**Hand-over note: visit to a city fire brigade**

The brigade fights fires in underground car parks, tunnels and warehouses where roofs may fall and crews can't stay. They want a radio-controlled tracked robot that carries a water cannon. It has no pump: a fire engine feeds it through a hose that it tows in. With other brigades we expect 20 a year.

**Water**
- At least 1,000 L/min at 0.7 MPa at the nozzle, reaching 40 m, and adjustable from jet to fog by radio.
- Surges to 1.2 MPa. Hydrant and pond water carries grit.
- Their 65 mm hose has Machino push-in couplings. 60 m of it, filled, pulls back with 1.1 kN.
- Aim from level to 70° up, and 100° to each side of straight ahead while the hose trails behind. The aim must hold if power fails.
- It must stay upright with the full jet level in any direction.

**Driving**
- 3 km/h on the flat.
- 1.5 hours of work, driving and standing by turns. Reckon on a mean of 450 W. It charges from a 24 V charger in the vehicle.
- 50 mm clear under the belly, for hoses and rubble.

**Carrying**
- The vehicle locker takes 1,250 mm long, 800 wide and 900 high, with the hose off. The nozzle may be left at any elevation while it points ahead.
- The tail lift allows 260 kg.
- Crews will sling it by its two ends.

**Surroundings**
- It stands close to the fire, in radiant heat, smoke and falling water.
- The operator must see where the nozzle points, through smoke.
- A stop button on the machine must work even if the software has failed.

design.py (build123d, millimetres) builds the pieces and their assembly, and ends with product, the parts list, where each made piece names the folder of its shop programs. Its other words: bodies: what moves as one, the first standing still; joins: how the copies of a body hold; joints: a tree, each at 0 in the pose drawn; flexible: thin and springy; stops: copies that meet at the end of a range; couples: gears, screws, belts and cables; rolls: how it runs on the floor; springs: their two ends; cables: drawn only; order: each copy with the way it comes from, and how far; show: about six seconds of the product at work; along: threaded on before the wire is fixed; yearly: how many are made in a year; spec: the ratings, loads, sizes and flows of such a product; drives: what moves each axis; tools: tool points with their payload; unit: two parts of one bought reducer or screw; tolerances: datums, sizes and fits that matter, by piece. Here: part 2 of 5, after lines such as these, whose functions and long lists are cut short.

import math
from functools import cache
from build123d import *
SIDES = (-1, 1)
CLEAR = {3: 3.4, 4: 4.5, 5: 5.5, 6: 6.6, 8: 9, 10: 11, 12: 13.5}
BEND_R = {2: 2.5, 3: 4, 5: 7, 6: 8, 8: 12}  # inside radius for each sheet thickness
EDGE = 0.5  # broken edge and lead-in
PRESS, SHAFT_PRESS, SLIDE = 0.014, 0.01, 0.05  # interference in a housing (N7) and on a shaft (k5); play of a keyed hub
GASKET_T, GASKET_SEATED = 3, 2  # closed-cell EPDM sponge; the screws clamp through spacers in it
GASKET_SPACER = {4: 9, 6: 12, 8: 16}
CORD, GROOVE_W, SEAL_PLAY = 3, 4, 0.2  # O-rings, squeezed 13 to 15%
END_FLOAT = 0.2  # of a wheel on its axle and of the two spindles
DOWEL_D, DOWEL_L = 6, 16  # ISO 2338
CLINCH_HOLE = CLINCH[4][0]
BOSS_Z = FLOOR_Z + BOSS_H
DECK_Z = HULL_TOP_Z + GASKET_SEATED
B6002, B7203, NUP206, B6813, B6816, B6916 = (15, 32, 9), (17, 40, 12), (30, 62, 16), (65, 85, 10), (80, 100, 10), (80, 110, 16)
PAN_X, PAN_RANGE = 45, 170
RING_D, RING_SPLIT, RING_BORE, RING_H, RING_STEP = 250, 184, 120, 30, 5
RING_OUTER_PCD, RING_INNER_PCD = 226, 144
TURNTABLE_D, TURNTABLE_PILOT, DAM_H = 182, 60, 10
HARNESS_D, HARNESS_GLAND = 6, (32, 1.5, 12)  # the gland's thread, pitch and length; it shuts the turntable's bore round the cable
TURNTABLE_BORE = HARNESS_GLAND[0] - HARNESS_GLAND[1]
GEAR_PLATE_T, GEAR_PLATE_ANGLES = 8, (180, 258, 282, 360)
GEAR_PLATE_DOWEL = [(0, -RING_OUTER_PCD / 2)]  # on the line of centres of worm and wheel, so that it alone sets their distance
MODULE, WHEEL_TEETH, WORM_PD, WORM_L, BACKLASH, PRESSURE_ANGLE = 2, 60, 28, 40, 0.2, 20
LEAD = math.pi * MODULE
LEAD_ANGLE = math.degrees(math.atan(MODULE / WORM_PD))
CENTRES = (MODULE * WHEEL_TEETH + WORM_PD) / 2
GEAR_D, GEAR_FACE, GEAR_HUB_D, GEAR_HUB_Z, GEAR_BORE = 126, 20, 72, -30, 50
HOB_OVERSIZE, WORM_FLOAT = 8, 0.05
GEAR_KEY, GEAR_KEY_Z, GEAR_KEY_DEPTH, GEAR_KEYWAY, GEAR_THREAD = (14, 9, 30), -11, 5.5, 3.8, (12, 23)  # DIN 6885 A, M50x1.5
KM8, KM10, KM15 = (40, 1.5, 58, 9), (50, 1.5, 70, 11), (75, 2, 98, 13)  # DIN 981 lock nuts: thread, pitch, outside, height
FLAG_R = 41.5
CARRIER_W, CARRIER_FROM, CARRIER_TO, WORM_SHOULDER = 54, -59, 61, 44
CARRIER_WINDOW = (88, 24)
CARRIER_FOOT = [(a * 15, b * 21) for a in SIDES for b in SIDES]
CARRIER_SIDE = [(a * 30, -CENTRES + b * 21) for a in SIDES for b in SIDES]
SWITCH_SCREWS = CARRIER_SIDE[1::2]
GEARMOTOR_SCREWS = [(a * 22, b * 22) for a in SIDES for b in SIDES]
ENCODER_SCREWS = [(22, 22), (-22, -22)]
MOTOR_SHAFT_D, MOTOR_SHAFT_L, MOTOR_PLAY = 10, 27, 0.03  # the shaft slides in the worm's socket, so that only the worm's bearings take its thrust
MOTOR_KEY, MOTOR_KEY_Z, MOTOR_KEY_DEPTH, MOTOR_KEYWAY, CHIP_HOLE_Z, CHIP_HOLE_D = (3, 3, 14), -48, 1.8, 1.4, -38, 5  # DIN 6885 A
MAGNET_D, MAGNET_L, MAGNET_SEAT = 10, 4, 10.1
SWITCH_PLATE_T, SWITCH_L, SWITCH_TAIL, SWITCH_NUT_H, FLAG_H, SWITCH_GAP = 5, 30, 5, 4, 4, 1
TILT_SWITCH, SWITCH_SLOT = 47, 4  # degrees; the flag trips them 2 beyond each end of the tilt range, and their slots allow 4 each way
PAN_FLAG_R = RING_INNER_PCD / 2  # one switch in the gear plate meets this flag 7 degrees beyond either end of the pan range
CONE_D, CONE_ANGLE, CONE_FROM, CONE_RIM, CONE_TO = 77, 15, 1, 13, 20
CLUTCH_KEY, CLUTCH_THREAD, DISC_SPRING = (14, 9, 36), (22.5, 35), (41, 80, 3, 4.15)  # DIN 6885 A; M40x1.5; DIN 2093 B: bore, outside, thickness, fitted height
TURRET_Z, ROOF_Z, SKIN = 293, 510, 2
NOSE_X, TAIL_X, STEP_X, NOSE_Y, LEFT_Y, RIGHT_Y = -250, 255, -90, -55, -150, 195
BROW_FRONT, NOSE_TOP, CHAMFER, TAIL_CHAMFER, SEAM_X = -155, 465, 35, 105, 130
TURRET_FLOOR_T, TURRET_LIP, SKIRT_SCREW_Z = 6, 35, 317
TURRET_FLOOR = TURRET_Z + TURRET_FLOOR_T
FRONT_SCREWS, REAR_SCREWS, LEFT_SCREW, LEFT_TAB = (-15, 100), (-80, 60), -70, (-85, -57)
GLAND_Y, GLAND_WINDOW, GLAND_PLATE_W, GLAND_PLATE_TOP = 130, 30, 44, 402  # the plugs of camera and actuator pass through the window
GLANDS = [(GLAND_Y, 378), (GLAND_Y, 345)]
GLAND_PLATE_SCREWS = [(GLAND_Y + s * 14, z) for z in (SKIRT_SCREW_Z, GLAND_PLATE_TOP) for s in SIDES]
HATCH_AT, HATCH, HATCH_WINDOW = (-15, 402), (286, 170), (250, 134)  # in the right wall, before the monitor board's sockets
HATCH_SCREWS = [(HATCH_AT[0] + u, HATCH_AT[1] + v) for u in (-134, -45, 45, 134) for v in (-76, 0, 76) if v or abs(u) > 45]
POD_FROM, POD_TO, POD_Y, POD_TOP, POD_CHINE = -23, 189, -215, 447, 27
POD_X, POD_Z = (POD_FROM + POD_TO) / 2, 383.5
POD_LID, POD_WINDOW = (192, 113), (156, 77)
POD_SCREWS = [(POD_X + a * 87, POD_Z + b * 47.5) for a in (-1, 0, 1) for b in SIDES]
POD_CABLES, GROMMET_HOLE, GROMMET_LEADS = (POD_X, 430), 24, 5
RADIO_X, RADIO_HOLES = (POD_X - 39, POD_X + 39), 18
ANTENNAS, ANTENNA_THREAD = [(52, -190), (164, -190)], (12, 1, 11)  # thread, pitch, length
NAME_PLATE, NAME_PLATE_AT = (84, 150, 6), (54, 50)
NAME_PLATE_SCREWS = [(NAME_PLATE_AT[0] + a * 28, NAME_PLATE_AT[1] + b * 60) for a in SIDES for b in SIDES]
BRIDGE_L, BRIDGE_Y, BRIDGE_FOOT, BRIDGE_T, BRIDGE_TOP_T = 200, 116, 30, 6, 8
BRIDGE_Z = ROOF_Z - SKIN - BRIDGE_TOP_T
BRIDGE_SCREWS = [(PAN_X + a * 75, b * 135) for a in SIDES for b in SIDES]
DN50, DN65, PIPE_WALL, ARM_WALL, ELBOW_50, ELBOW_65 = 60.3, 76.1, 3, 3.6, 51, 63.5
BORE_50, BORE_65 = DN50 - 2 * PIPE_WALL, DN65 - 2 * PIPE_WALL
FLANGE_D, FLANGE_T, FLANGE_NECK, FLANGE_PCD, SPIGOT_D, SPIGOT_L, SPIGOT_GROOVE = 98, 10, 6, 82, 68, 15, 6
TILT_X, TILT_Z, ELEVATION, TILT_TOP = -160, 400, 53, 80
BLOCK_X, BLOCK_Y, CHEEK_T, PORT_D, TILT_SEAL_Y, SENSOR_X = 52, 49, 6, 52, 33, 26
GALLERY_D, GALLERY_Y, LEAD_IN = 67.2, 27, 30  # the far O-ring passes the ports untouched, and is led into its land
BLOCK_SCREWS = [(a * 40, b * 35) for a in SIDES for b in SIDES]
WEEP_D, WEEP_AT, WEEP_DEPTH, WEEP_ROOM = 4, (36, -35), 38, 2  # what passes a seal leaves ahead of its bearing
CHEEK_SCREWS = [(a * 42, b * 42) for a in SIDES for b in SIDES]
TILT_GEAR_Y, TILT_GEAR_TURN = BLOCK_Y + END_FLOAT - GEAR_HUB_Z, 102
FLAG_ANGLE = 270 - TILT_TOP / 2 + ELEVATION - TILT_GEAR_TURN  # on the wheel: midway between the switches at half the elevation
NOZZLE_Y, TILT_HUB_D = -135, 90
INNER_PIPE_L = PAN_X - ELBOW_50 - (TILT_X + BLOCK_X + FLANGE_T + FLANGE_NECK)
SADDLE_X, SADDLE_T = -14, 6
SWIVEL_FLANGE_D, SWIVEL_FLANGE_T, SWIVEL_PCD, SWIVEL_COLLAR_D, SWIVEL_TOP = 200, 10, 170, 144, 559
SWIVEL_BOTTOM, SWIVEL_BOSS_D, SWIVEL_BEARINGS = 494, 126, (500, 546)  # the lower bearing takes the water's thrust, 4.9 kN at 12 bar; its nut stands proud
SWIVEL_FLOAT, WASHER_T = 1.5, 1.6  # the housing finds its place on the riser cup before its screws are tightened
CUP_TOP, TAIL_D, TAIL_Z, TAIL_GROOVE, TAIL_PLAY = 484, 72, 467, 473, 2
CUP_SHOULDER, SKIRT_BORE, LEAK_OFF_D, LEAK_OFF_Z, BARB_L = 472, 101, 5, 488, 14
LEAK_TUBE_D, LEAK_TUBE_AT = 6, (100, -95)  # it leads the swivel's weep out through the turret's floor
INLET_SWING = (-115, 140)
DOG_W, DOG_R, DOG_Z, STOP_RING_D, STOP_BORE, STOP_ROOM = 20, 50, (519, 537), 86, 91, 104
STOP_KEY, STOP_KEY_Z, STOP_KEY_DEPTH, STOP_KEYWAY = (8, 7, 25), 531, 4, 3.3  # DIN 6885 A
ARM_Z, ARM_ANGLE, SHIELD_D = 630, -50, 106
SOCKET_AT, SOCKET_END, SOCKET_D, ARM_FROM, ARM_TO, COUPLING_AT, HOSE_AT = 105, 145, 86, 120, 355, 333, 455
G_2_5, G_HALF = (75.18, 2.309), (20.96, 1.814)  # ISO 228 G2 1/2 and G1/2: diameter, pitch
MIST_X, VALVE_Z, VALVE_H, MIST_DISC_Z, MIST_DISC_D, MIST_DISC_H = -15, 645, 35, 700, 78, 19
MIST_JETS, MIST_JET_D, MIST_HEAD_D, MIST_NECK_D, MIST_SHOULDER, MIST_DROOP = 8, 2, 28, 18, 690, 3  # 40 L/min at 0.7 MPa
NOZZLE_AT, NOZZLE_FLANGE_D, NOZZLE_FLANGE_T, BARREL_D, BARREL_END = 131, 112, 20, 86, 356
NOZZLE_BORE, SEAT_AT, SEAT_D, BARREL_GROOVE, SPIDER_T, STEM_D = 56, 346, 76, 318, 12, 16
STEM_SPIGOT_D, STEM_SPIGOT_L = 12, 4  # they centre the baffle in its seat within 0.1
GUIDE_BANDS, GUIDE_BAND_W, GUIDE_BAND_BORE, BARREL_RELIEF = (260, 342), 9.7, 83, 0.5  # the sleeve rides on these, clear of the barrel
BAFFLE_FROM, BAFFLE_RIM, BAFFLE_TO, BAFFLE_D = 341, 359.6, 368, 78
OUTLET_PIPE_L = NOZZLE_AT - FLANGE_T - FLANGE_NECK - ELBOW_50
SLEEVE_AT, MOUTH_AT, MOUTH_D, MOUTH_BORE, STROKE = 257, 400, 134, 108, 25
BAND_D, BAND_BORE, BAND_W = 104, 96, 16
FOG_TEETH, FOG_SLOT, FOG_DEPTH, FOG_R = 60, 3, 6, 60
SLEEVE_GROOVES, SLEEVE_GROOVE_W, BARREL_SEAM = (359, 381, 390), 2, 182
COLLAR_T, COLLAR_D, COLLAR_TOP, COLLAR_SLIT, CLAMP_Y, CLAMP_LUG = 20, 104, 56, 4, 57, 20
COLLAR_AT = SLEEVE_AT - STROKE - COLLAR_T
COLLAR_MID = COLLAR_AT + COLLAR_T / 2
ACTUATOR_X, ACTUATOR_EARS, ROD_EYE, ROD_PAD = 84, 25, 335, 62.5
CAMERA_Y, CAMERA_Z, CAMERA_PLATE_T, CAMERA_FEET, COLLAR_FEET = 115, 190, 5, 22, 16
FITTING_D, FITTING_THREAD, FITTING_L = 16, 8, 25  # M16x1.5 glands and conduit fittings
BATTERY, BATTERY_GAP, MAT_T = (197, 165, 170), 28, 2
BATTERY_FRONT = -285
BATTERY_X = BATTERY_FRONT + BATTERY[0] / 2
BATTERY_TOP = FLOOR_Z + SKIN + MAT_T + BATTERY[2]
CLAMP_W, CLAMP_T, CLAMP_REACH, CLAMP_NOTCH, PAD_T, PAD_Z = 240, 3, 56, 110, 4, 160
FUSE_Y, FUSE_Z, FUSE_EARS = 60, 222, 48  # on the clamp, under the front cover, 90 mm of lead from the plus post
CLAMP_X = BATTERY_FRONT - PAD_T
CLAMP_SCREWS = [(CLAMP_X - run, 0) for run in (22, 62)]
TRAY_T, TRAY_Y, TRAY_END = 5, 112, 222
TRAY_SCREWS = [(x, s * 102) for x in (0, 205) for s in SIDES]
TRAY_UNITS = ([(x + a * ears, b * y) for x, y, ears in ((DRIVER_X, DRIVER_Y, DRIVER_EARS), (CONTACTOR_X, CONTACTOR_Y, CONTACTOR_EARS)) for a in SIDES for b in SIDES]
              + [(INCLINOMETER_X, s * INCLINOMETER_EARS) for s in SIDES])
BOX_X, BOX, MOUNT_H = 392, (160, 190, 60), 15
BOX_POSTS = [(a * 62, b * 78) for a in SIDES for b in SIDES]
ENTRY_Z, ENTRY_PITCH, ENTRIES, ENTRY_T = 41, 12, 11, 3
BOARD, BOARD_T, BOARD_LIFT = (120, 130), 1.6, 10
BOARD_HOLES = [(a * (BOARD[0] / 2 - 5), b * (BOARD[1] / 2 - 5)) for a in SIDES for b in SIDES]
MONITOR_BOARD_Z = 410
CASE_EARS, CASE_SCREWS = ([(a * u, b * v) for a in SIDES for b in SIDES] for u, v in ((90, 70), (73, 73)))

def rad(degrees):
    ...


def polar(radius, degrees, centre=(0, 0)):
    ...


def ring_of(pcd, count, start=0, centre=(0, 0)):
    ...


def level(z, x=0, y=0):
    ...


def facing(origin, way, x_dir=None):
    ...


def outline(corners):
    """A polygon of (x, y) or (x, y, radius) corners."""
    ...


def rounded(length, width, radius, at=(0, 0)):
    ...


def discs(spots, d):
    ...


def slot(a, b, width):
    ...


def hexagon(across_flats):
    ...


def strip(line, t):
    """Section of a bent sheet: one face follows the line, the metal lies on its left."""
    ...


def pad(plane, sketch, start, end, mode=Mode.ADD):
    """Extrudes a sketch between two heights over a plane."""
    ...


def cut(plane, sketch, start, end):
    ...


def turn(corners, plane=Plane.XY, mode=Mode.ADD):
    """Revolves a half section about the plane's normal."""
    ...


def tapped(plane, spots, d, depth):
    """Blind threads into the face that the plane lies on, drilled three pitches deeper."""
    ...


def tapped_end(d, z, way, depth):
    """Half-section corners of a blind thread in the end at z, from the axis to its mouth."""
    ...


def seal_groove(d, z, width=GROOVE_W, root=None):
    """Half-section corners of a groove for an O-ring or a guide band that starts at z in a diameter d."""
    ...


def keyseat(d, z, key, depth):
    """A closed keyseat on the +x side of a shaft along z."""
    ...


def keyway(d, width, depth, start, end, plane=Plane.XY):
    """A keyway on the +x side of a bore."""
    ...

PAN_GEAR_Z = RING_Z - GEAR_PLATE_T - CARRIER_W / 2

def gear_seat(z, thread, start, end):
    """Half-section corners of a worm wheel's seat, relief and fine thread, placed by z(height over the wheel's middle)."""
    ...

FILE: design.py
@cache
def make_turntable():
    z = lambda h: PAN_GEAR_Z - h
    ring, spigot, pilot = DECK_Z + RING_STEP, RING_BORE - 0.05, TURNTABLE_PILOT - 0.4
    top, thread, depth = TURRET_FLOOR + DAM_H, HARNESS_GLAND[0], HARNESS_GLAND[2] + 3
    with BuildPart() as table:
        turn([(TURNTABLE_BORE, top - depth), (thread, top - depth), (thread, top, EDGE), (pilot, top, 1), (pilot, TURRET_Z), (TURNTABLE_D, TURRET_Z, 1), (TURNTABLE_D, ring, EDGE),
              (spigot, ring), (spigot, ring - 6, 1), (GEAR_HUB_D, ring - 6), (GEAR_HUB_D, z(-CONE_TO), EDGE), (GEAR_BORE - SLIDE, z(-CONE_TO)),
              *gear_seat(z, KM8[0], *CLUTCH_THREAD), (TURNTABLE_BORE, z(CLUTCH_THREAD[1]), 1)])
        keyseat(GEAR_BORE, z(0), CLUTCH_KEY, GEAR_KEY_DEPTH)
        cut(Plane.XY, discs(ring_of(RING_INNER_PCD, 6), CLEAR[8]), ring, TURRET_Z)
    return table.part


def on_cone(h):
    """The half-section corner of the clutch's friction face at a height over the wheel's middle."""
    return CONE_D + 2 * abs(h) * math.tan(rad(CONE_ANGLE)), h


@cache
def make_clutch_cone():
    with BuildPart() as cone:
        turn([(GEAR_BORE, CONE_FROM, EDGE), on_cone(CONE_FROM), on_cone(CONE_RIM), (on_cone(CONE_RIM)[0], CONE_TO, EDGE), (GEAR_BORE, CONE_TO, EDGE)])
        keyway(GEAR_BORE, CLUTCH_KEY[0], GEAR_KEYWAY, CONE_FROM, CONE_TO)
    return cone.part


def gear_plate_screws():
    return [polar(RING_OUTER_PCD / 2, angle) for angle in GEAR_PLATE_ANGLES]


@cache
def make_gear_plate():
    with BuildPart() as plate:
        pad(Plane.XY, discs([(0, 0)], RING_D + 4), 0, GEAR_PLATE_T)
        cut(Plane.XY, rounded(2 * RING_D, RING_D, 0, (0, 16 + RING_D / 2)), 0, GEAR_PLATE_T)
        cut(Plane.XY, slot((0, 0), (0, RING_D), GEAR_HUB_D + 4), 0, GEAR_PLATE_T)
        cut(Plane.XY, discs(gear_plate_screws(), CLEAR[8]), 0, GEAR_PLATE_T)
        cut(Plane.XY, discs(GEAR_PLATE_DOWEL, DOWEL_D), 0, GEAR_PLATE_T)
        cut(Plane.XY, discs([(PAN_FLAG_R, 0)], 8), 0, GEAR_PLATE_T)  # M8x1 for the limit switch
        with Locations(*[(*spot, GEAR_PLATE_T) for spot in CARRIER_SIDE]):
            CounterSinkHole(CLEAR[5] / 2, 5.6, counter_sink_angle=90)  # ISO 10642 M5
    return plate.part


def gear_gap():
    """The involute gap between two teeth of the worm wheel, about +x."""
    pitch_r, alpha = MODULE * WHEEL_TEETH / 2, rad(PRESSURE_ANGLE)
    involute = lambda a: math.tan(a) - a
    half_gap = lambda r: math.degrees((LEAD / 2 + BACKLASH) / (2 * pitch_r) - involute(alpha) + involute(math.acos(pitch_r * math.cos(alpha) / r)))
    near, far = ([polar(r, s * half_gap(r)) for r in (pitch_r - 1.25 * MODULE, pitch_r, pitch_r + 2 * MODULE)] for s in SIDES)
    with BuildSketch() as gap:
        with BuildLine():
            ThreePointArc(*near)
            Line(near[2], far[2])
            ThreePointArc(*far[::-1])
            Line(far[0], near[0])
        make_face()
    return gap.sketch


def toothed_wheel(middle):
    """A worm wheel, throated, its gaps cut as by an oversize hob so that the worm bears on the middle of the tooth; middle: its half section from one face to the other."""
    half, lean = GEAR_FACE / 2, Rot(-LEAD_ANGLE, 0, 0)
    hob = Axis((CENTRES + HOB_OVERSIZE, 0, 0), (0, 1, 0))
    with BuildPart() as gash:
        revolve(gear_gap().face().rotate(hob, -45), hob, 90)
    with BuildPart() as wheel:
        turn([(GEAR_D, -half, 1.5), (GEAR_D, half, 1.5), *middle])
        Torus(CENTRES, WORM_PD / 2 - MODULE, mode=Mode.SUBTRACT)
        with PolarLocations(0, WHEEL_TEETH):
            add(lean * gash.part, mode=Mode.SUBTRACT)
    return wheel.part


@cache
def make_worm_wheel():
    half = GEAR_FACE / 2
    blank = toothed_wheel([(GEAR_BORE, half), (GEAR_BORE, GEAR_HUB_Z, EDGE), (GEAR_HUB_D, GEAR_HUB_Z, EDGE), (GEAR_HUB_D, -half)])
    with BuildPart() as wheel:
        add(blank)
        keyway(GEAR_BORE, GEAR_KEY[0], GEAR_KEYWAY, GEAR_HUB_Z, half)
        cut(level(half), discs([polar(FLAG_R, FLAG_ANGLE)], 4), -10, 0)
    return wheel.part


@cache
def make_clutch_wheel():
    return toothed_wheel([on_cone(k * GEAR_FACE / 2) for k in (1, 0, -1)])


def worm_section(stock=0):
    journal, end = B7203[0] + SHAFT_PRESS + 2 * stock, WORM_SHOULDER + B7203[2]
    tip, socket, bore = WORM_PD + 2 * MODULE, CARRIER_FROM + MOTOR_SHAFT_L + 2, MOTOR_SHAFT_D + MOTOR_PLAY
    half = [(tip, WORM_L / 2, 2), (22, WORM_L / 2), (22, 30), (24, 30), (24, WORM_SHOULDER), (journal, WORM_SHOULDER), (journal, end, EDGE + stock)]
    return [(c[0], -c[1], *c[2:]) for c in half[::-1]] + half + [(MAGNET_SEAT, end), (MAGNET_SEAT, end - MAGNET_L), (0, end - MAGNET_L),
                                                                   (0, socket), (bore, socket), (bore, -end, EDGE)]


def worm_gap(r):
    """Width of the worm's groove at a radius."""
    return LEAD / 2 + 2 * (r - WORM_PD / 2) * math.tan(rad(PRESSURE_ANGLE))


@cache
def make_worm():
    root, over = WORM_PD / 2 - 1.25 * MODULE, WORM_PD / 2 + 1.25 * MODULE
    groove = outline([(r, LEAD / 2 + s * worm_gap(r) / 2) for r, s in ((root, -1), (over, -1), (over, 1), (root, 1))])
    one_turn = Solid.sweep(Plane.XZ.location * groove.face(), Wire([Edge.make_helix(LEAD, LEAD, root, (0, 0, LEAD / 2))]), is_frenet=True)
    with BuildPart() as worm:
        turn(worm_section())
        for k in range(-5, 4):
            add(Pos(0, 0, k * LEAD) * one_turn, mode=Mode.SUBTRACT)
        cut(Plane.YZ, discs([(0, CHIP_HOLE_Z)], CHIP_HOLE_D), 0, WORM_PD)
        keyway(MOTOR_SHAFT_D, MOTOR_KEY[0], MOTOR_KEYWAY, CARRIER_FROM, CHIP_HOLE_Z)
    return worm.part


@cache
def make_worm_carrier():
    half, seat = CARRIER_W / 2, WORM_SHOULDER + B7203[2]
    along = Plane.YZ.shift_origin((0, -CENTRES, 0))
    with BuildPart() as carrier:
        pad(along, rounded(CARRIER_W, CARRIER_W, 0), CARRIER_FROM, CARRIER_TO)
        turn([(0, CARRIER_FROM), (B7203[1] + 2 * EDGE, CARRIER_FROM), (B7203[1], CARRIER_FROM + EDGE), (B7203[1], seat), (32, seat), (32, CARRIER_TO), (0, CARRIER_TO)],
             along, Mode.SUBTRACT)
        cut(facing((0, -CENTRES, 0), (0, 1, 0)), rounded(*CARRIER_WINDOW, 7), 0, half)
        tapped(facing((CARRIER_FROM, -CENTRES, 0), (-1, 0, 0)), GEARMOTOR_SCREWS, 4, 11)
        tapped(along.offset(CARRIER_TO), ENCODER_SCREWS, 4, 11)
        tapped(facing((0, -CENTRES - half, 0), (0, -1, 0)), CARRIER_FOOT, 5, 12)
        tapped(facing((0, 0, -half), (0, 0, -1)), [(x, -y) for x, y in CARRIER_SIDE], 5, 9.5)
        tapped(level(half), SWITCH_SCREWS, 5, 9.5)
    return carrier.part


def switch_spots():
    return [polar(FLAG_R, -90 + s * TILT_SWITCH) for s in SIDES]


@cache
def make_switch_plate():
    with BuildSketch() as slots:
        for s in SIDES:
            SlotArc(Edge.make_three_point_arc(*[polar(FLAG_R, -90 + s * TILT_SWITCH + k * SWITCH_SLOT) for k in (-1, 0, 1)]), 8.5)
    with BuildPart() as plate:
        pad(Plane.XY, outline([(-44, -64, 5), (44, -64, 5), (44, -15, 8), (-44, -15, 8)]), 0, SWITCH_PLATE_T)
        cut(Plane.XY, discs(SWITCH_SCREWS, CLEAR[5]), 0, SWITCH_PLATE_T)
        cut(Plane.XY, slots.sketch, 0, SWITCH_PLATE_T)
    return plate.part


# ---------------------------------------------------------------- turret

def turret_screws():
    return ring_of(RING_INNER_PCD, 6, 30, (PAN_X, 0))


def block_screws():
    return [(TILT_X + x, y) for x, y in BLOCK_SCREWS]


def carrier_screws():
    return [(TILT_X + x, TILT_GEAR_Y + y) for x, y in CARRIER_FOOT]


@cache
def make_turret_floor():
    front, rear, lip, inset = NOSE_X + SKIN, TAIL_X - SKIN, TURRET_Z + TURRET_LIP, SKIN + 0.5
    left, right, step, root = LEFT_Y + inset, RIGHT_Y - inset, STEP_X + inset, 19
    wall_face, (tab_from, tab_to) = LEFT_Y + SKIN, LEFT_TAB
    tab_root = wall_face + root
    plan = [(NOSE_X, -BLOCK_Y), (step, -BLOCK_Y), (step, tab_root), (tab_to + TURRET_FLOOR_T, tab_root), (tab_to + TURRET_FLOOR_T, left), (TAIL_X - CHAMFER - 2, left), (rear - root, left + 16), (rear - root, -108), (TAIL_X, -108),
            (TAIL_X, 85), (rear - root, 85), (rear - root, 107), (TAIL_X - TAIL_CHAMFER - 1.5, right), (NOSE_X + CHAMFER + 1.5, right),
            (front + root, right - 15.5), (front + root, 155), (NOSE_X, 155)]
    with BuildPart() as floor:
        pad(Plane.XZ, strip([(front, lip), (front, TURRET_Z), (rear, TURRET_Z), (rear, lip)], TURRET_FLOOR_T), -RIGHT_Y, -LEFT_Y)
        pad(Plane.XY, outline(plan), TURRET_Z, lip, Mode.INTERSECT)
        pad(Plane.YZ, strip([(wall_face, lip), (wall_face, TURRET_Z), (tab_root, TURRET_Z)], TURRET_FLOOR_T), tab_from, tab_to)
        for spots, d in (([(PAN_X, 0)], TURNTABLE_PILOT), (turret_screws(), CLEAR[8]), (block_screws(), CLEAR[6]), (carrier_screws(), CLEAR[5]), (BRIDGE_SCREWS, 6),
                         ([LEAK_TUBE_AT], LEAK_TUBE_D + 0.5)):
            cut(Plane.XY, discs(spots, d), TURRET_Z, TURRET_FLOOR)
        cut(Plane.YZ, discs([(y, SKIRT_SCREW_Z) for y in FRONT_SCREWS], 5), front, front + TURRET_FLOOR_T)
        cut(Plane.YZ, discs([(y, SKIRT_SCREW_Z) for y in REAR_SCREWS], 5), rear - TURRET_FLOOR_T, rear)
        cut(Plane.YZ, discs(GLAND_PLATE_SCREWS[:2], 4), front, front + TURRET_FLOOR_T)
        cut(Plane.XZ, discs([(LEFT_SCREW, SKIRT_SCREW_Z)], 5), -wall_face - TURRET_FLOOR_T, -wall_face)
    return floor.part


def swivel_screws():
    return ring_of(SWIVEL_PCD, 6, 30, (PAN_X, 0))


BOARD_SEAT = facing((0, BRIDGE_Y, MONITOR_BOARD_Z), (0, 1, 0))


@cache
def make_bridge_leg():
    foot = TURRET_FLOOR + BRIDGE_T
    with BuildPart() as leg:
        pad(Plane.YZ, strip([(BRIDGE_Y + BRIDGE_FOOT, foot), (BRIDGE_Y, foot), (BRIDGE_Y, BRIDGE_Z)], BRIDGE_T), -BRIDGE_L / 2, BRIDGE_L / 2)
        cut(Plane.XY, discs([(x - PAN_X, y) for x, y in BRIDGE_SCREWS], CLEAR[6]), TURRET_FLOOR, foot)
        cut(BOARD_SEAT, rounded(100, 100, 20), -BRIDGE_T, 0)
        cut(BOARD_SEAT, discs(CASE_EARS, 4), -BRIDGE_T, 0)
    return leg.part


@cache
def make_bridge_top():
    with BuildPart() as top:
        pad(Plane.XY, rounded(BRIDGE_L, 2 * BRIDGE_Y + 8, 3), 0, BRIDGE_TOP_T)
        cut(Plane.XY, discs([(0, 0)], SWIVEL_BOSS_D + 2 * SWIVEL_FLOAT + 1), 0, BRIDGE_TOP_T)
        cut(Plane.XY, discs(ring_of(SWIVEL_PCD, 6, 30), 8), 0, BRIDGE_TOP_T)
    return top.part


def nose_height(x):
    return ROOF_Z + (x - BROW_FRONT) * (ROOF_Z - NOSE_TOP) / (BROW_FRONT - NOSE_X)


NOSE_ANGLE = math.atan2(ROOF_Z - NOSE_TOP, BROW_FRONT - NOSE_X)
NOSE_PLANE = facing((BROW_FRONT, 0, ROOF_Z), (-math.sin(NOSE_ANGLE), 0, math.cos(NOSE_ANGLE)), (-math.cos(NOSE_ANGLE), 0, -math.sin(NOSE_ANGLE)))
TAIL_PLANE = facing((TAIL_X - CHAMFER, 0, ROOF_Z), (1, 0, 1), (1, 0, -1))


def mirrored(spots):
    return [(u, -v) for u, v in spots]


def wall(corners):
    """An upright bent wall through (x, y, top) corners; its top edge is level round each bend."""
    pad(Plane.XY, strip([c[:2] for c in corners], SKIN), TURRET_Z, ROOF_Z)
    for a, b in zip(corners, corners[1:]):
        if min(a[2], b[2]) < ROOF_Z:
            way, run = Vector(b[0] - a[0], b[1] - a[1]).normalized(), math.dist(a[:2], b[:2])
            face = facing((a[0], a[1], 0), (way.Y, -way.X, 0), way)
            cut(face, outline([(-0.5, a[2]), (3, a[2]), (run - 3, b[2]), (run + 0.5, b[2]), (run + 0.5, ROOF_Z + 1), (-0.5, ROOF_Z + 1)]), -3, 1)


def radio_screws():
    return [(x, POD_Z + s * RADIO_HOLES) for x in RADIO_X for s in SIDES]


@cache
def make_turret_rear_wall():
    brow, low = TAIL_X - CHAMFER, ROOF_Z - CHAMFER + SKIN
    with BuildPart() as rear:
        wall([(STEP_X, -BLOCK_Y - 0.5, ROOF_Z), (STEP_X, LEFT_Y, ROOF_Z), (brow, LEFT_Y, ROOF_Z), (TAIL_X, LEFT_Y + CHAMFER, low), (TAIL_X, RIGHT_Y - TAIL_CHAMFER, low),
              (brow, RIGHT_Y - TAIL_CHAMFER + CHAMFER, ROOF_Z), (TAIL_X - TAIL_CHAMFER, RIGHT_Y, ROOF_Z), (SEAM_X, RIGHT_Y, ROOF_Z)])
        cut(Plane.YZ, discs([(y, SKIRT_SCREW_Z) for y in REAR_SCREWS], CLEAR[5]), TAIL_X - SKIN, TAIL_X)
        cut(Plane.YZ, rounded(2 * (CHEEK_T + 0.2), 2 * SKIN, 0, (-BLOCK_Y, ROOF_Z)), STEP_X, STEP_X + SKIN)
        cut(Plane.XZ, discs([(LEFT_SCREW, SKIRT_SCREW_Z)], CLEAR[5]), -LEFT_Y - SKIN, -LEFT_Y)
        cut(Plane.XZ, discs(radio_screws(), CLEAR[4]), -LEFT_Y - SKIN, -LEFT_Y)
        cut(Plane.XZ, discs([POD_CABLES], GROMMET_HOLE), -LEFT_Y - SKIN, -LEFT_Y)
    return rear.part


@cache
def make_turret_front_wall():
    low, corner = nose_height(NOSE_X + SKIN), NOSE_X + CHAMFER
    with BuildPart() as front:
        wall([(SEAM_X, RIGHT_Y, ROOF_Z), (BROW_FRONT, RIGHT_Y, ROOF_Z), (corner, RIGHT_Y, nose_height(corner)), (NOSE_X, RIGHT_Y - CHAMFER, low), (NOSE_X, NOSE_Y, low)])
        cut(Plane.YZ, discs([(y, SKIRT_SCREW_Z) for y in FRONT_SCREWS], CLEAR[5]), NOSE_X, NOSE_X + SKIN)
        for shape in (slot(*GLANDS, GLAND_WINDOW), discs(GLAND_PLATE_SCREWS[:2], CLEAR[4]), discs(GLAND_PLATE_SCREWS[2:], CLINCH_HOLE)):
            cut(Plane.YZ, shape, NOSE_X, NOSE_X + SKIN)
        for shape in (rounded(*HATCH_WINDOW, 8, HATCH_AT), discs(HATCH_SCREWS, CLINCH_HOLE)):
            cut(Plane.XZ, shape, -RIGHT_Y, SKIN - RIGHT_Y)
    return front.part


@cache
def make_gland_plate():
    middle, height = (SKIRT_SCREW_Z + GLAND_PLATE_TOP) / 2, GLAND_PLATE_TOP - SKIRT_SCREW_Z + 16
    with BuildPart() as plate:
        pad(Plane.YZ, rounded(GLAND_PLATE_W, height, 5, (GLAND_Y, middle)), -SKIN, 0)
        cut(Plane.YZ, discs(GLANDS, FITTING_D + 0.5), -SKIN, 0)
        cut(Plane.YZ, discs(GLAND_PLATE_SCREWS, CLEAR[4]), -SKIN, 0)
    return plate.part


@cache
def make_hatch_gasket():
    with BuildPart() as gasket:
        pad(Plane.XZ, rounded(*HATCH, 5, HATCH_AT), 0, GASKET_T)
        cut(Plane.XZ, rounded(*HATCH_WINDOW, 8, HATCH_AT), 0, GASKET_T)
        cut(Plane.XZ, discs(HATCH_SCREWS, GASKET_SPACER[4] + 0.5), 0, GASKET_T)
    return gasket.part


@cache
def make_hatch():
    with BuildPart() as hatch:
        pad(Plane.XZ, rounded(*HATCH, 5, HATCH_AT), -SKIN, 0)
        cut(Plane.XZ, discs(HATCH_SCREWS, CLEAR[4]), -SKIN, 0)
    return hatch.part


@cache
def make_turret_roof():
    front, rear, brow, left, right = NOSE_X + SKIN, TAIL_X - SKIN, TAIL_X - CHAMFER, LEFT_Y + SKIN, RIGHT_Y - SKIN
    inset = SKIN * math.sqrt(2) + 0.1
    left_cut = lambda x: LEFT_Y + inset + x - brow  # inner faces of the three slanted walls
    right_cut = lambda x: RIGHT_Y - inset - x + TAIL_X - TAIL_CHAMFER
    nose_cut = lambda x: RIGHT_Y - inset + x - NOSE_X - CHAMFER
    plan = [(NOSE_X, NOSE_Y - 0.2), (STEP_X + SKIN, NOSE_Y - 0.2), (STEP_X + SKIN, left, 3), (brow - 8, left), (brow - 3, left_cut(brow + 2)), (TAIL_X, left_cut(brow + 2)),
            (TAIL_X, right_cut(brow + 2)), (brow - 3, right_cut(brow + 2)), (brow - 3, right_cut(brow - 3)), (TAIL_X - TAIL_CHAMFER - 1, right, 3), (NOSE_X, right)]
    down = lambda x: (x - brow) * math.sqrt(2)
    ahead = lambda x: (BROW_FRONT - x) / math.cos(NOSE_ANGLE)
    with BuildPart() as roof:
        pad(Plane.XZ, strip([(rear, ROOF_Z - CHAMFER + SKIN), (brow, ROOF_Z), (BROW_FRONT, ROOF_Z), (front, nose_height(front))], SKIN), -RIGHT_Y, -LEFT_Y)
        pad(Plane.XY, outline(plan), NOSE_TOP - 5, ROOF_Z, Mode.INTERSECT)
        for edge in (left_cut, right_cut):
            cut(TAIL_PLANE, outline([(down(brow + 2), edge(brow + 2)), (down(TAIL_X), edge(TAIL_X)), (down(TAIL_X), edge(brow - 9)), (down(brow + 2), edge(brow - 9))]), -SKIN - 1, 1)
        far, near = NOSE_X + 1, NOSE_X + CHAMFER + 5
        cut(NOSE_PLANE, outline(mirrored([(ahead(near), nose_cut(near) - 0.5), (ahead(far), nose_cut(far) - 0.5), (ahead(far), nose_cut(near))])), -SKIN - 1, 1)
        cut(NOSE_PLANE, discs(mirrored(NAME_PLATE_SCREWS), CLEAR[4]), -SKIN, 0)
        cut(level(ROOF_Z), discs([(PAN_X, 0)], SWIVEL_BOSS_D + 2 * SWIVEL_FLOAT + 1), -SKIN, 0)
        cut(level(ROOF_Z), discs(swivel_screws(), CLEAR[8]), -SKIN, 0)
    return roof.part


@cache
def make_name_plate():
    length, width, t = NAME_PLATE
    with BuildPart() as plate:
        pad(Plane.XY, rounded(length, width, 5, mirrored([NAME_PLATE_AT])[0]), 0, t)
        cut(Plane.XY, discs(mirrored(NAME_PLATE_SCREWS), 4), 0, t)
    return plate.part


def cheek_outline(gap):
    """The cheek's edge at a gap from the inside of the cover, which closes round its front, top and rear."""
    front, rear, top, sloped = NOSE_X + SKIN + gap, STEP_X - gap, ROOF_Z - SKIN - gap, (SKIN + gap) / math.cos(NOSE_ANGLE)
    brow = BROW_FRONT + (SKIN + gap) * math.tan(NOSE_ANGLE / 2)
    return outline([(front, TURRET_Z), (rear, TURRET_Z), (rear, top), (brow, top, BEND_R[SKIN]), (front, nose_height(front) - sloped)])


@cache
def make_tilt_cheek():
    with BuildPart() as cheek:
        pad(Plane.XZ, cheek_outline(GASKET_SEATED), 0, CHEEK_T)
        cut(Plane.XZ, discs([(TILT_X, TILT_Z)], GEAR_HUB_D + 2), 0, CHEEK_T)
        cut(Plane.XZ, discs([(TILT_X + x, TILT_Z + z) for x, z in CHEEK_SCREWS], CLEAR[6]), 0, CHEEK_T)
    return cheek.part


@cache
def make_cheek_seal():
    with BuildPart() as seal:
        pad(Plane.XZ, cheek_outline(GASKET_SEATED - GASKET_T), 0, CHEEK_T)
        cut(Plane.XZ, cheek_outline(GASKET_SEATED), 0, CHEEK_T)
    return seal.part


def pod_line():
    return [(LEFT_Y, POD_TOP), (POD_Y, POD_TOP), (POD_Y, TURRET_Z + POD_CHINE), (POD_Y + POD_CHINE, TURRET_Z), (LEFT_Y, TURRET_Z)]


@cache
def make_pod_shell():
    with BuildPart() as pod:
        pad(Plane.YZ, strip(pod_line(), SKIN), POD_FROM + SKIN, POD_TO - SKIN)
        cut(Plane.XZ, rounded(*POD_WINDOW, 8, (POD_X, POD_Z)), -POD_Y - SKIN, -POD_Y)
        cut(Plane.XZ, discs(POD_SCREWS, CLINCH_HOLE), -POD_Y - SKIN, -POD_Y)
        cut(level(POD_TOP), discs(ANTENNAS, 12.5), -SKIN, 0)
    return pod.part


@cache
def make_pod_end():
    line = pod_line()
    with BuildPart() as end:
        pad(Plane.YZ, outline([line[0], *[(*c, BEND_R[SKIN] + SKIN) for c in line[1:-1]], line[-1]]), 0, SKIN)
    return end.part


@cache
def make_pod_gasket():
    with BuildPart() as gasket:
        pad(Plane.XZ, rounded(*POD_LID, 5, (POD_X, POD_Z)), 0, GASKET_T)
        cut(Plane.XZ, rounded(*POD_WINDOW, 8, (POD_X, POD_Z)), 0, GASKET_T)
        cut(Plane.XZ, discs(POD_SCREWS, GASKET_SPACER[4] + 0.5), 0, GASKET_T)
    return gasket.part


@cache
def make_pod_lid():
    with BuildPart() as lid:
        pad(Plane.XZ, rounded(*POD_LID, 5, (POD_X, POD_Z)), 0, SKIN)
        cut(Plane.XZ, discs(POD_SCREWS, CLEAR[4]), 0, SKIN)
    return lid.part


# ---------------------------------------------------------------- waterway

def flange_screws():
    return ring_of(FLANGE_PCD, 4, 45)

@cache
def make_tilt_block():
    foot, seat, bore, ring = TURRET_FLOOR - TILT_Z, BLOCK_Y - B6813[2], B6813[0] + SEAL_PLAY, B6813[1] - PRESS
    land = GALLERY_Y + (GALLERY_D - bore) / 2 / math.tan(rad(LEAD_IN))
    half = [(GALLERY_D, GALLERY_Y), (bore, land), (bore, seat - WEEP_ROOM, EDGE), (79, seat - WEEP_ROOM), (79, seat), (ring, seat), (ring, BLOCK_Y - EDGE), (ring + 2 * EDGE, BLOCK_Y), (0, BLOCK_Y)]
    socket, floor = SPIGOT_D + 0.1, BLOCK_X - SPIGOT_L - 0.5
    with BuildPart() as block:
        pad(Plane.XY, rounded(2 * BLOCK_X, 2 * BLOCK_Y, 0), foot, BLOCK_X)
        turn(half + [(c[0], -c[1], *c[2:]) for c in half[::-1]], Plane.XZ, Mode.SUBTRACT)
        turn([(0, 0), (PORT_D, 0), (PORT_D, floor), (socket, floor), (socket, BLOCK_X - 1), (socket + 2, BLOCK_X), (0, BLOCK_X)], Plane.YZ, Mode.SUBTRACT)
        tapped(Plane.YZ.offset(BLOCK_X), flange_screws(), 6, 12)
        tapped(Plane.XZ.offset(BLOCK_Y), CHEEK_SCREWS, 6, 12)
        tapped(facing((0, 0, foot), (0, 0, -1)), BLOCK_SCREWS, 6, 16)
        for s in SIDES:
            mouth = facing((-BLOCK_X, s * WEEP_AT[0], WEEP_AT[1]), (1, 0, 0))
            turn([(0, 0), (WEEP_D, 0), (WEEP_D, WEEP_DEPTH), (0, WEEP_DEPTH + 0.3 * WEEP_D)], mouth, Mode.SUBTRACT)
        cut(level(BLOCK_X), discs([(SENSOR_X, 0)], 12), -14, 0)  # M12x1.5 for the pressure sensor
        cut(level(BLOCK_X), discs([(SENSOR_X, 0)], 10.5), -BLOCK_X + 10, -14)
    return block.part


@cache
def make_tilt_spindle():
    d, end, hub = B6813[0], NOZZLE_Y + ELBOW_50, NOSE_Y - 1
    z = lambda h: TILT_GEAR_Y + h
    with BuildPart() as spindle:
        turn([(0, PORT_D / 2), (PORT_D, PORT_D / 2), (PORT_D, end + 6), (BORE_50, end), (DN50, end), (DN50, hub - 7), (TILT_HUB_D, hub - 7, 1), (TILT_HUB_D, hub, EDGE),
              (GEAR_HUB_D, hub), (GEAR_HUB_D, -BLOCK_Y), (d, -BLOCK_Y), *seal_groove(d, -TILT_SEAL_Y - GROOVE_W / 2), *seal_groove(d, TILT_SEAL_Y - GROOVE_W / 2),
              (d, z(GEAR_HUB_Z), 1), (GEAR_BORE - SLIDE, z(GEAR_HUB_Z)), *gear_seat(z, KM10[0], *GEAR_THREAD), (0, z(GEAR_THREAD[1]))])
        cut(Plane.XY, rounded(2 * d, d, 0, (0, 4 + d / 2)), -PORT_D / 2 + 1, PORT_D / 2 - 1)  # the water's window
        keyseat(GEAR_BORE, z(GEAR_KEY_Z), GEAR_KEY, GEAR_KEY_DEPTH)
    return spindle.part


@cache
def make_pipe_flange():
    neck = -FLANGE_T - FLANGE_NECK
    with BuildPart() as flange:
        turn([(BORE_50, neck), (DN50, neck), (DN50, -FLANGE_T), (FLANGE_D, -FLANGE_T, 1), (FLANGE_D, 0, EDGE), (SPIGOT_D, 0),
              *seal_groove(SPIGOT_D, SPIGOT_GROOVE), (SPIGOT_D, SPIGOT_L, 1), (BORE_50, SPIGOT_L)])
        cut(Plane.XY, discs(flange_screws(), CLEAR[6]), -FLANGE_T, 0)
    return flange.part


def pipe(length):
    turn([(BORE_50, 0), (DN50, 0), (DN50, length), (BORE_50, length)])


@cache
def make_inner_pipe():
    with BuildPart() as part:
        pipe(INNER_PIPE_L)
    return part.part


@cache
def make_outlet_pipe():
    with BuildPart() as part:
        pipe(OUTLET_PIPE_L)
    return part.part


@cache
def make_pipe_saddle():
    foot = TURRET_FLOOR - TILT_Z
    with BuildPart() as saddle:
        pad(Plane.YZ, outline([(-25, foot, 2), (25, foot, 2), (25, -10), (-25, -10)]), 0, SADDLE_T)
        cut(Plane.YZ, discs([(0, 0)], DN50), 0, SADDLE_T)
    return saddle.part


@cache
def make_riser_cup():  # its skirt reaches round the nut and centres the housing; a weep leaves it through a nipple
    start, bore, pilot, top = TILT_Z + ELBOW_50, TAIL_D + SEAL_PLAY, B6916[1] - 0.1, SWIVEL_BEARINGS[0] - SWIVEL_FLOAT
    with BuildPart() as cup:
        turn([(BORE_50, start), (DN50, start), (DN50, start + 4), (pilot, CUP_SHOULDER), (pilot, top, 1), (SKIRT_BORE, top, EDGE), (SKIRT_BORE, CUP_TOP),
              (bore + 1.5, CUP_TOP), (bore, CUP_TOP - 2), (bore, TAIL_Z - TAIL_PLAY), (62, TAIL_Z - TAIL_PLAY), (BORE_50, start + 6)])
        cut(Plane.XZ, discs([(0, LEAK_OFF_Z)], LEAK_OFF_D), SKIRT_BORE / 2 - 1, pilot)
    return cup.part


def stop_room():
    """The room that the dog sweeps in the housing; the cutter runs out beyond each face of the lug, so that these are flat."""
    run_out, (start, end) = 4.5, INLET_SWING
    reach, corner = STOP_ROOM / 2 - 2.5, DOG_W / 2 - run_out
    with BuildSketch() as room:
        Circle(STOP_ROOM / 2)
        add(outline([(0, 0), polar(2 * STOP_ROOM, end + 5), polar(2 * STOP_ROOM, start - 5)]), mode=Mode.SUBTRACT)
        Circle(STOP_BORE / 2)
        for s, angle in zip(SIDES, INLET_SWING):
            add(Rot(0, 0, angle) * rounded(reach, DOG_W, 0, (reach / 2, 0)))
            add(Rot(0, 0, angle) * discs([(reach, s * corner)], 2 * run_out))
    return room.sketch


@cache
def make_swivel_housing():
    lower, upper, flange = B6916[1] - PRESS, B6816[1] - PRESS, ROOF_Z + SWIVEL_FLANGE_T
    low, high = SWIVEL_BEARINGS[0] + B6916[2], SWIVEL_BEARINGS[1] - END_FLOAT  # the nut clamps the inner rings only
    with BuildPart() as housing:
        turn([(lower, SWIVEL_BOTTOM, 1), (SWIVEL_BOSS_D, SWIVEL_BOTTOM, 1), (SWIVEL_BOSS_D, ROOF_Z), (SWIVEL_FLANGE_D, ROOF_Z, EDGE), (SWIVEL_FLANGE_D, flange, 2),
              (124, flange), (124, flange + 18), (SWIVEL_COLLAR_D, flange + 18), (SWIVEL_COLLAR_D, SWIVEL_TOP, 2), (upper, SWIVEL_TOP, EDGE),
              (upper, high), (STOP_BORE, high, 1.5), (STOP_BORE, DOG_Z[0] - 1), (STOP_ROOM, DOG_Z[0] - 1), (STOP_ROOM, low), (lower, low)])
        cut(Plane.XY, stop_room(), low, DOG_Z[1] + 1)
        cut(Plane.XY, discs(ring_of(SWIVEL_PCD, 6, 30), 8 + 2 * SWIVEL_FLOAT), ROOF_Z, flange)
    return housing.part


def dog_outline():
    with BuildSketch() as shape:
        Circle(DOG_R)
        add(rounded(DOG_R, DOG_W, 0, (DOG_R / 2, 0)), mode=Mode.INTERSECT)
        Circle(STOP_RING_D / 2)
        fillet([corner for corner in shape.vertices() if corner.X > 0 and abs(Vector(corner).length - STOP_RING_D / 2) < 0.01], 3)
    return shape.sketch


@cache
def make_swivel_spacer():  # keyed to the spindle, it carries the dog
    bore, start, end = B6816[0] + SLIDE, SWIVEL_BEARINGS[0] + B6916[2], SWIVEL_BEARINGS[1]
    with BuildPart() as spacer:
        turn([(bore, start), (STOP_RING_D, start), (STOP_RING_D, end, EDGE), (bore, end, EDGE)])
        pad(Plane.XY, dog_outline(), *DOG_Z)
        cut(Plane.XY, discs([(0, 0)], bore), *DOG_Z)
        keyway(B6816[0], STOP_KEY[0], STOP_KEYWAY, start, end)
    return spacer.part


@cache
def make_inlet_spindle():
    d, top, disc = B6816[0], ARM_Z - ELBOW_65, SWIVEL_TOP + 1
    seat, shoulder, thread = SWIVEL_BEARINGS[0] + EDGE, SWIVEL_BEARINGS[1] + B6816[2], KM15[0]
    tail = TAIL_D - 0.2  # runs clear of the cup; only the O-ring touches it
    with BuildPart() as spindle:
        turn([(61, TAIL_Z, EDGE), (tail, TAIL_Z, 1), *seal_groove(tail, TAIL_GROOVE), (tail, CUP_TOP + TAIL_PLAY), (thread, CUP_TOP + TAIL_PLAY, 1), (thread, seat - 4),
              (thread - 3, seat - 4), (thread - 3, seat), (d, seat, EDGE), (d, shoulder), (86, shoulder), (86, disc), (SHIELD_D, disc), (SHIELD_D, disc + 4, EDGE),
              (DN65, disc + 4), (DN65, top), (BORE_65, top), (61, top - 30)])
        keyseat(d, STOP_KEY_Z, STOP_KEY, STOP_KEY_DEPTH)
    return spindle.part


@cache
def make_arm_socket():
    with BuildPart() as socket:
        turn([(BORE_65, ELBOW_65), (DN65, ELBOW_65), (DN65, SOCKET_AT), (SOCKET_D, SOCKET_AT, 1), (SOCKET_D, SOCKET_END, 1), (DN65 + 0.2, SOCKET_END, EDGE),
              (DN65 + 0.2, ARM_FROM), (BORE_65, ARM_FROM)])
    return socket.part


@cache
def make_inlet_arm():
    bore, thread = DN65 - 2 * ARM_WALL, COUPLING_AT - 10
    with BuildPart() as arm:
        turn([(bore, ARM_FROM), (DN65, ARM_FROM, EDGE), (DN65, thread - 1), (G_2_5[0], thread), (G_2_5[0], ARM_TO, 1), (bore, ARM_TO)])
    return arm.part


def mist_jets():
    """A plane on the head's shoulder at each jet, which leaves it upward at 45 degrees and strikes the disc."""
    r, z = (MIST_HEAD_D + MIST_NECK_D) / 4, MIST_SHOULDER + (MIST_HEAD_D - MIST_NECK_D) / 4
    return [Plane(origin=(x * r, y * r, z), z_dir=(x, y, 1)) for x, y in ring_of(2, MIST_JETS)]


@cache
def make_mist_head():
    seat, thread, shoulder, top = VALVE_Z + VALVE_H, G_HALF[0], MIST_SHOULDER, MIST_DISC_Z + MIST_DISC_H + 11
    neck = shoulder + (MIST_HEAD_D - MIST_NECK_D) / 2
    with BuildPart() as head:
        turn([(0, shoulder), (10, shoulder), (10, seat - 12), (thread, seat - 12, 1.2), (thread, seat - 3), (18, seat - 3), (18, seat), (MIST_HEAD_D, seat, EDGE),
              (MIST_HEAD_D, shoulder), (MIST_NECK_D, neck), (MIST_NECK_D, MIST_DISC_Z), (12, MIST_DISC_Z), (12, top, 1), (0, top)])
        for jet in mist_jets():
            cut(jet, discs([(0, 0)], MIST_JET_D), -12, 1)
    return head.part


@cache
def make_mist_disc():  # the jets spread on its dished underside, and leave the rim as an umbrella of spray
    with BuildPart() as disc:
        turn([(12.5, 0), (50, 0), (MIST_DISC_D - 2, -MIST_DROOP), (MIST_DISC_D, -MIST_DROOP), (MIST_DISC_D, 1), (30, 7), (22, MIST_DISC_H), (12.5, MIST_DISC_H)])
    return disc.part


# ---------------------------------------------------------------- nozzle

SPIDER_AT = NOZZLE_AT + SPIGOT_L


@cache
def make_nozzle_body():
    socket, flange, d, step = SPIGOT_D + 0.1, NOZZLE_AT + NOZZLE_FLANGE_T, BARREL_D - BARREL_RELIEF, COLLAR_AT + COLLAR_T - 1
    rear, front = (seal_groove(d, z, GUIDE_BAND_W, GUIDE_BAND_BORE) for z in GUIDE_BANDS)
    with BuildPart() as body:
        turn([(socket, NOZZLE_AT, 1), (NOZZLE_FLANGE_D, NOZZLE_AT, 1), (NOZZLE_FLANGE_D, flange, 3), (BARREL_D, flange),
              *seal_groove(BARREL_D, BARREL_SEAM, root=BARREL_D - 1.5), (BARREL_D, step), (d, step + 1),
              *rear, *seal_groove(d, BARREL_GROOVE), *front, (d, BARREL_END, 1),
              (SEAT_D, BARREL_END), (NOZZLE_BORE, SEAT_AT), (NOZZLE_BORE, SPIDER_AT + SPIDER_T), (socket, SPIDER_AT + SPIDER_T)])
        tapped(facing((0, 0, NOZZLE_AT), (0, 0, -1)), flange_screws(), 6, 12)
    return body.part


def spider_windows():
    with BuildSketch() as windows:
        Circle(BORE_50 / 2 - 0.5)
        Circle(STEM_D / 2 + 2, mode=Mode.SUBTRACT)
        with PolarLocations(BORE_50 / 4, 3):
            Rectangle(BORE_50 / 2 + 2, 8, mode=Mode.SUBTRACT)
        fillet(windows.vertices(), 4.5)
    return windows.sketch


def stem_seat(z, way):
    """Half-section corners of the reamed seat for a spigot of the stem in the face at z, from its mouth to the screw's hole."""
    floor = z - way * (STEM_SPIGOT_L + 1)
    return [(STEM_SPIGOT_D, z, EDGE), (STEM_SPIGOT_D, floor), (CLEAR[8], floor)]


@cache
def make_baffle_spider():
    pilot = SPIGOT_D + 0.05
    with BuildPart() as spider:
        turn([(CLEAR[8], 0), (pilot, 0), (pilot, SPIDER_T, EDGE), *stem_seat(SPIDER_T, 1)])
        cut(Plane.XY, spider_windows(), 0, SPIDER_T)
    return spider.part


@cache
def make_baffle_stem():
    start, spigot = SPIDER_AT + SPIDER_T, STEM_SPIGOT_D - 0.03
    foot, tip = start - STEM_SPIGOT_L, BAFFLE_FROM + STEM_SPIGOT_L
    with BuildPart() as stem:
        turn([*tapped_end(8, foot, -1, 20), (spigot, foot, EDGE), (spigot, start), (STEM_D, start), (STEM_D, BAFFLE_FROM), (spigot, BAFFLE_FROM), (spigot, tip, EDGE),
              *tapped_end(8, tip, 1, 20)[::-1]])
    return stem.part


@cache
def make_baffle():
    with BuildPart() as baffle:  # the gap to the seat narrows from 4 to 2.2 (525 mm2): 1136 L/min at 0.7 MPa
        turn([*stem_seat(BAFFLE_FROM, -1)[::-1], (30, BAFFLE_FROM), (BAFFLE_D, BAFFLE_RIM), (BAFFLE_D, BAFFLE_TO, 1), (CLEAR[8], BAFFLE_TO)])
    return baffle.part


@cache
def make_pattern_sleeve():
    bore, band = BARREL_D + SEAL_PLAY, SLEEVE_AT + BAND_W
    grooves = lambda d, places: [corner for z in places for corner in seal_groove(d, z, SLEEVE_GROOVE_W, d - 1.5)]
    with BuildSketch() as slots:
        with PolarLocations(FOG_R - 5, FOG_TEETH):
            SlotCenterToCenter(10, FOG_SLOT)
    with BuildPart() as sleeve:  # forward, its bore turns the sheet of water into a jet; drawn back, the sheet, at 49 degrees, strikes the middle of its teeth
        turn([(bore, SLEEVE_AT, 1), (BAND_BORE + 0.09, SLEEVE_AT, EDGE), (BAND_BORE + 0.09, band), (BAND_D, band), (BAND_D + 4, 295), (MOUTH_D - 6, 322), (MOUTH_D - 6, 347),
              (MOUTH_D - 3, 349), *grooves(MOUTH_D - 3, SLEEVE_GROOVES[:1]), (MOUTH_D - 3, 371), (MOUTH_D, 373), *grooves(MOUTH_D, SLEEVE_GROOVES[1:]),
              (MOUTH_D, MOUTH_AT, 2), (MOUTH_BORE, MOUTH_AT), (MOUTH_BORE, MOUTH_AT - FOG_DEPTH), (bore, 384)])
        cut(level(MOUTH_AT), slots.sketch, -FOG_DEPTH, 0)
        for side in (Plane.YZ, Plane.XZ):  # the rod's seat on top, and a spare one on the left, which a screw plugs
            cut(side, discs([(0, ROD_EYE)], 16), ROD_PAD, MOUTH_D)
            tapped(side.offset(ROD_PAD), [(0, ROD_EYE)], 6, 11)
    return sleeve.part


@cache
def make_sleeve_band():
    with BuildPart() as band:
        turn([(BAND_BORE, 0), (BAND_D, 0, 1), (BAND_D, BAND_W, 1), (BAND_BORE, BAND_W, EDGE)])
    return band.part


def collar_outline():
    r, lug = COLLAR_D / 2, CLAMP_Y + 9
    with BuildSketch() as shape:
        Circle(r - 1)
        add(outline([(0, -34), (COLLAR_TOP, -34, 3), (COLLAR_TOP, 34, 3), (0, 34)]))
        add(outline([(0, 26), (-r, 26, 3), (-r, -26, 3), (0, -26)]))
        add(outline([(CLAMP_LUG, 0), (CLAMP_LUG, lug, 3), (-CLAMP_LUG, lug, 3), (-CLAMP_LUG, 0)]))
        fillet([corner for corner in shape.vertices() if abs(Vector(corner).length - r + 1) < 0.01], 7)
    return shape.sketch


@cache
def make_nozzle_collar():
    r = COLLAR_D / 2
    with BuildPart() as collar:
        pad(Plane.XY, collar_outline(), -COLLAR_T / 2, COLLAR_T / 2)
        cut(Plane.XY, discs([(0, 0)], BARREL_D), -COLLAR_T, COLLAR_T)
        cut(Plane.XY, rounded(COLLAR_SLIT, COLLAR_D, 0, (0, r)), -COLLAR_T, COLLAR_T)
        cut(Plane.YZ, discs([(CLAMP_Y, 0)], CLEAR[6]), 0, CLAMP_LUG)
        cut(Plane.YZ, discs([(CLAMP_Y, 0)], 6), -CLAMP_LUG, 0)
        tapped(Plane.YZ.offset(COLLAR_TOP), [(s * ACTUATOR_EARS, 0) for s in SIDES], 5, 10)
        tapped(facing((-r, 0, 0), (-1, 0, 0)), [(s * COLLAR_FEET, 0) for s in SIDES], 4, 7.2)
    return collar.part


def camera_plate_screws():
    """(y, z) of the two screws into the collar, and of the two into the camera."""
    return [(s * COLLAR_FEET, COLLAR_MID) for s in SIDES], [(CAMERA_Y + s * CAMERA_FEET, CAMERA_Z) for s in SIDES]


@cache
def make_camera_plate():
    front = COLLAR_AT + COLLAR_T - 1
    with BuildPart() as plate:
        pad(Plane.YZ, outline([(-26, front - 30, 5), (60, CAMERA_Z - 22, 20), (CAMERA_Y + 38, CAMERA_Z - 22, 5), (CAMERA_Y + 38, front, 5), (-26, front, 5)]), -CAMERA_PLATE_T, 0)
        for spots, d in zip(camera_plate_screws(), (4, 5)):
            cut(Plane.YZ, discs(spots, CLEAR[d]), -CAMERA_PLATE_T, 0)
    return plate.part


# ---------------------------------------------------------------- trays and boards

@cache
def make_battery_mat():
    with BuildPart() as mat:
        pad(Plane.XY, rounded(BATTERY[0] - 20, BATTERY[1] - 10, 5), 0, MAT_T)
    return mat.part


@cache
def make_battery_tray():
    side, length = BATTERY[1] / 2 + 0.3 + SKIN, BATTERY[0] - 20
    with BuildPart() as tray:
        pad(Plane.YZ, strip([(-side, 25), (-side, 0), (side, 0), (side, 25)], SKIN), -length / 2, length / 2)
    return tray.part


@cache
def make_battery_clamp():
    line = [(CLAMP_SCREWS[1][0] - 14, BOSS_Z), (CLAMP_X, BOSS_Z), (CLAMP_X, BATTERY_TOP), (BATTERY_FRONT + CLAMP_REACH, BATTERY_TOP)]
    with BuildPart() as clamp:  # holds both batteries down on their mats and back against the power tray
        pad(Plane.XZ, strip(line, CLAMP_T), -CLAMP_W / 2, CLAMP_W / 2)
        cut(level(BOSS_Z), discs(CLAMP_SCREWS, CLEAR[6]), 0, CLAMP_T)
        cut(Plane.YZ, rounded(CLAMP_NOTCH, 24, 0, (0, BATTERY_TOP)), CLAMP_X - CLAMP_T, BATTERY_X)  # clear of the inner posts
        cut(Plane.YZ, discs([(FUSE_Y + s * FUSE_EARS, FUSE_Z) for s in SIDES], 4), CLAMP_X - CLAMP_T, CLAMP_X)
    return clamp.part


@cache
def make_battery_pad():
    with BuildPart() as piece:
        pad(Plane.YZ, rounded(CLAMP_W - 10, 80, 5), 0, PAD_T)
    return piece.part


@cache
def make_power_tray():
    stop = BATTERY_X + BATTERY[0] / 2 + 0.3
    with BuildPart() as tray:  # its lip is the batteries' rear stop
        pad(Plane.XZ, strip([(stop, 35), (stop, 0), (TRAY_END, 0)], TRAY_T), -TRAY_Y, TRAY_Y)
        cut(Plane.XY, discs(TRAY_SCREWS, CLEAR[6]), 0, TRAY_T)
        cut(Plane.XY, discs(TRAY_UNITS, 4), 0, TRAY_T)
    return tray.part


def entry_holes():
    return [((k - ENTRIES // 2) * ENTRY_PITCH, ENTRY_Z) for k in range(ENTRIES)]


@cache
def make_controller_box():
    x, y, height = BOX[0] / 2, BOX[1] / 2, BOX[2]
    relief = BEND_R[SKIN] + SKIN + 1.5
    with BuildPart() as box:
        pad(Plane.XZ, strip([(-x, height), (-x, 0), (x, 0), (x, height)], SKIN), relief - y, y - relief)
        pad(Plane.YZ, strip([(-y, height), (-y, 0), (y, 0), (y, height)], SKIN), relief - x, x - relief)
        for s in SIDES:
            pad(Plane.YZ, rounded(2 * (y - SKIN - 0.3), height - relief, 0, (0, (height + relief) / 2)), s * (x - SKIN), s * x)
            pad(Plane.XZ, rounded(2 * (x - SKIN), height - relief, 0, (0, (height + relief) / 2)), s * (y - SKIN), s * y)
        cut(Plane.XY, discs(BOX_POSTS, CLEAR[6]), 0, SKIN)
        cut(Plane.XY, discs(BOARD_HOLES, CLEAR[3]), 0, SKIN)
        cut(Plane.YZ, rounded(ENTRIES * ENTRY_PITCH + 4, 2 * (height - ENTRY_Z + 8), 4, (0, height)), -x, SKIN - x)  # the leads drop in with their plugs on
    return box.part


@cache
def make_box_lid():
    with BuildPart() as lid:
        pad(Plane.XY, rounded(*BOX[:2], 3), 0, SKIN)
        cut(Plane.XY, discs(BOX_POSTS, CLEAR[6]), 0, SKIN)
    return lid.part


@cache
def make_cable_seal():  # guards the leads from the edge of the box; each is pressed down its slit
    top, low = BOX[2], ENTRY_Z - 18
    with BuildPart() as seal:
        pad(Plane.YZ, rounded(ENTRIES * ENTRY_PITCH + 24, top - low, 4, (0, (top + low) / 2)), -ENTRY_T, 0)
        cut(Plane.YZ, discs(entry_holes(), 7), -ENTRY_T, 0)
        for y, z in entry_holes():
            cut(Plane.YZ, rounded(1, 2 * (top - z), 0, (y, top)), -ENTRY_T, 0)
    return seal.part


def bare_board():
    pad(Plane.XY, rounded(*BOARD, 0), 0, BOARD_T)
    cut(Plane.XY, discs(BOARD_HOLES, 3.2), 0, BOARD_T)


@cache
def make_controller_board():
    with BuildPart() as board:
        bare_board()
    return board.part


@cache
def make_monitor_board():
    with BuildPart() as board:
        bare_board()
    return board.part


# ---------------------------------------------------------------- bought parts

def shank(d, length):
    return [(0, -length), (d, -length, min(0.12 * d, 0.6)), (d, 0)]


KEY_SIZE = {3: 2.5, 4: 3, 5: 4, 6: 5, 8: 6, 10: 8, 12: 10}
SPANNER = {3: 5.5, 6: 10, 8: 13, 10: 16, 12: 18, 16: 24, 22: 27, 32: 36}


@cache
def make_cap_screw(d, length):  # ISO 4762
    head = {4: 7, 5: 8.5, 6: 10, 8: 13, 10: 16, 12: 18}[d]
    with BuildPart() as screw:
        turn([*shank(d, length), (head, 0), (head, d, 0.1 * d), (0, d)])
        cut(Plane.XY, hexagon(KEY_SIZE[d]), 0.45 * d, d)
    return screw.part


@cache
def make_button_screw(d, length):  # ISO 7380; ISO 7045 in M3
    head, high, key = {3: (5.6, 2.4, 2), 4: (7.6, 2.2, 2.5), 5: (9.5, 2.75, 3), 6: (10.5, 3.3, 4), 8: (14, 4.4, 5)}[d]
    with BuildPart() as screw:
        turn([*shank(d, length), (head, 0), (head, 0.15 * high), (0.9 * head, 0.4 * high), (0.46 * head, high), (0, high)])
        cut(Plane.XY, hexagon(key), 0.4 * high, high)
    return screw.part


@cache
def make_countersunk_screw():  # ISO 10642 M5x16
    with BuildPart() as screw:
        turn([(0, -16), (5, -16, 0.5), (5, -3.1), (11.2, 0), (0, 0)])
        cut(Plane.XY, hexagon(3), -2, 0)
    return screw.part


@cache
def make_hex_bolt(d, length):  # ISO 4017
    with BuildPart() as bolt:
        turn([*shank(d, length), (0, 0)])
        pad(Plane.XY, hexagon(SPANNER[d]), 0, 0.64 * d)
    return bolt.part


FRAME_BOLT_L = 20


@cache
def make_flange_bolt():  # DIN 6921 M10
    with BuildPart() as bolt:
        turn([*shank(10, FRAME_BOLT_L), (22.3, 0), (22.3, 1.5), (15, 3), (0, 3)])
        pad(Plane.XY, hexagon(15), 1.5, 9.2)
    return bolt.part


@cache
def make_threaded_rod(d, length):
    with BuildPart() as rod:
        turn([*shank(d, length), (0, 0)])
    return rod.part


@cache
def make_nut(d, height):
    with BuildPart() as nut:
        pad(Plane.XY, hexagon(SPANNER[d]), 0, height)
        cut(Plane.XY, discs([(0, 0)], d), 0, height)
    return nut.part
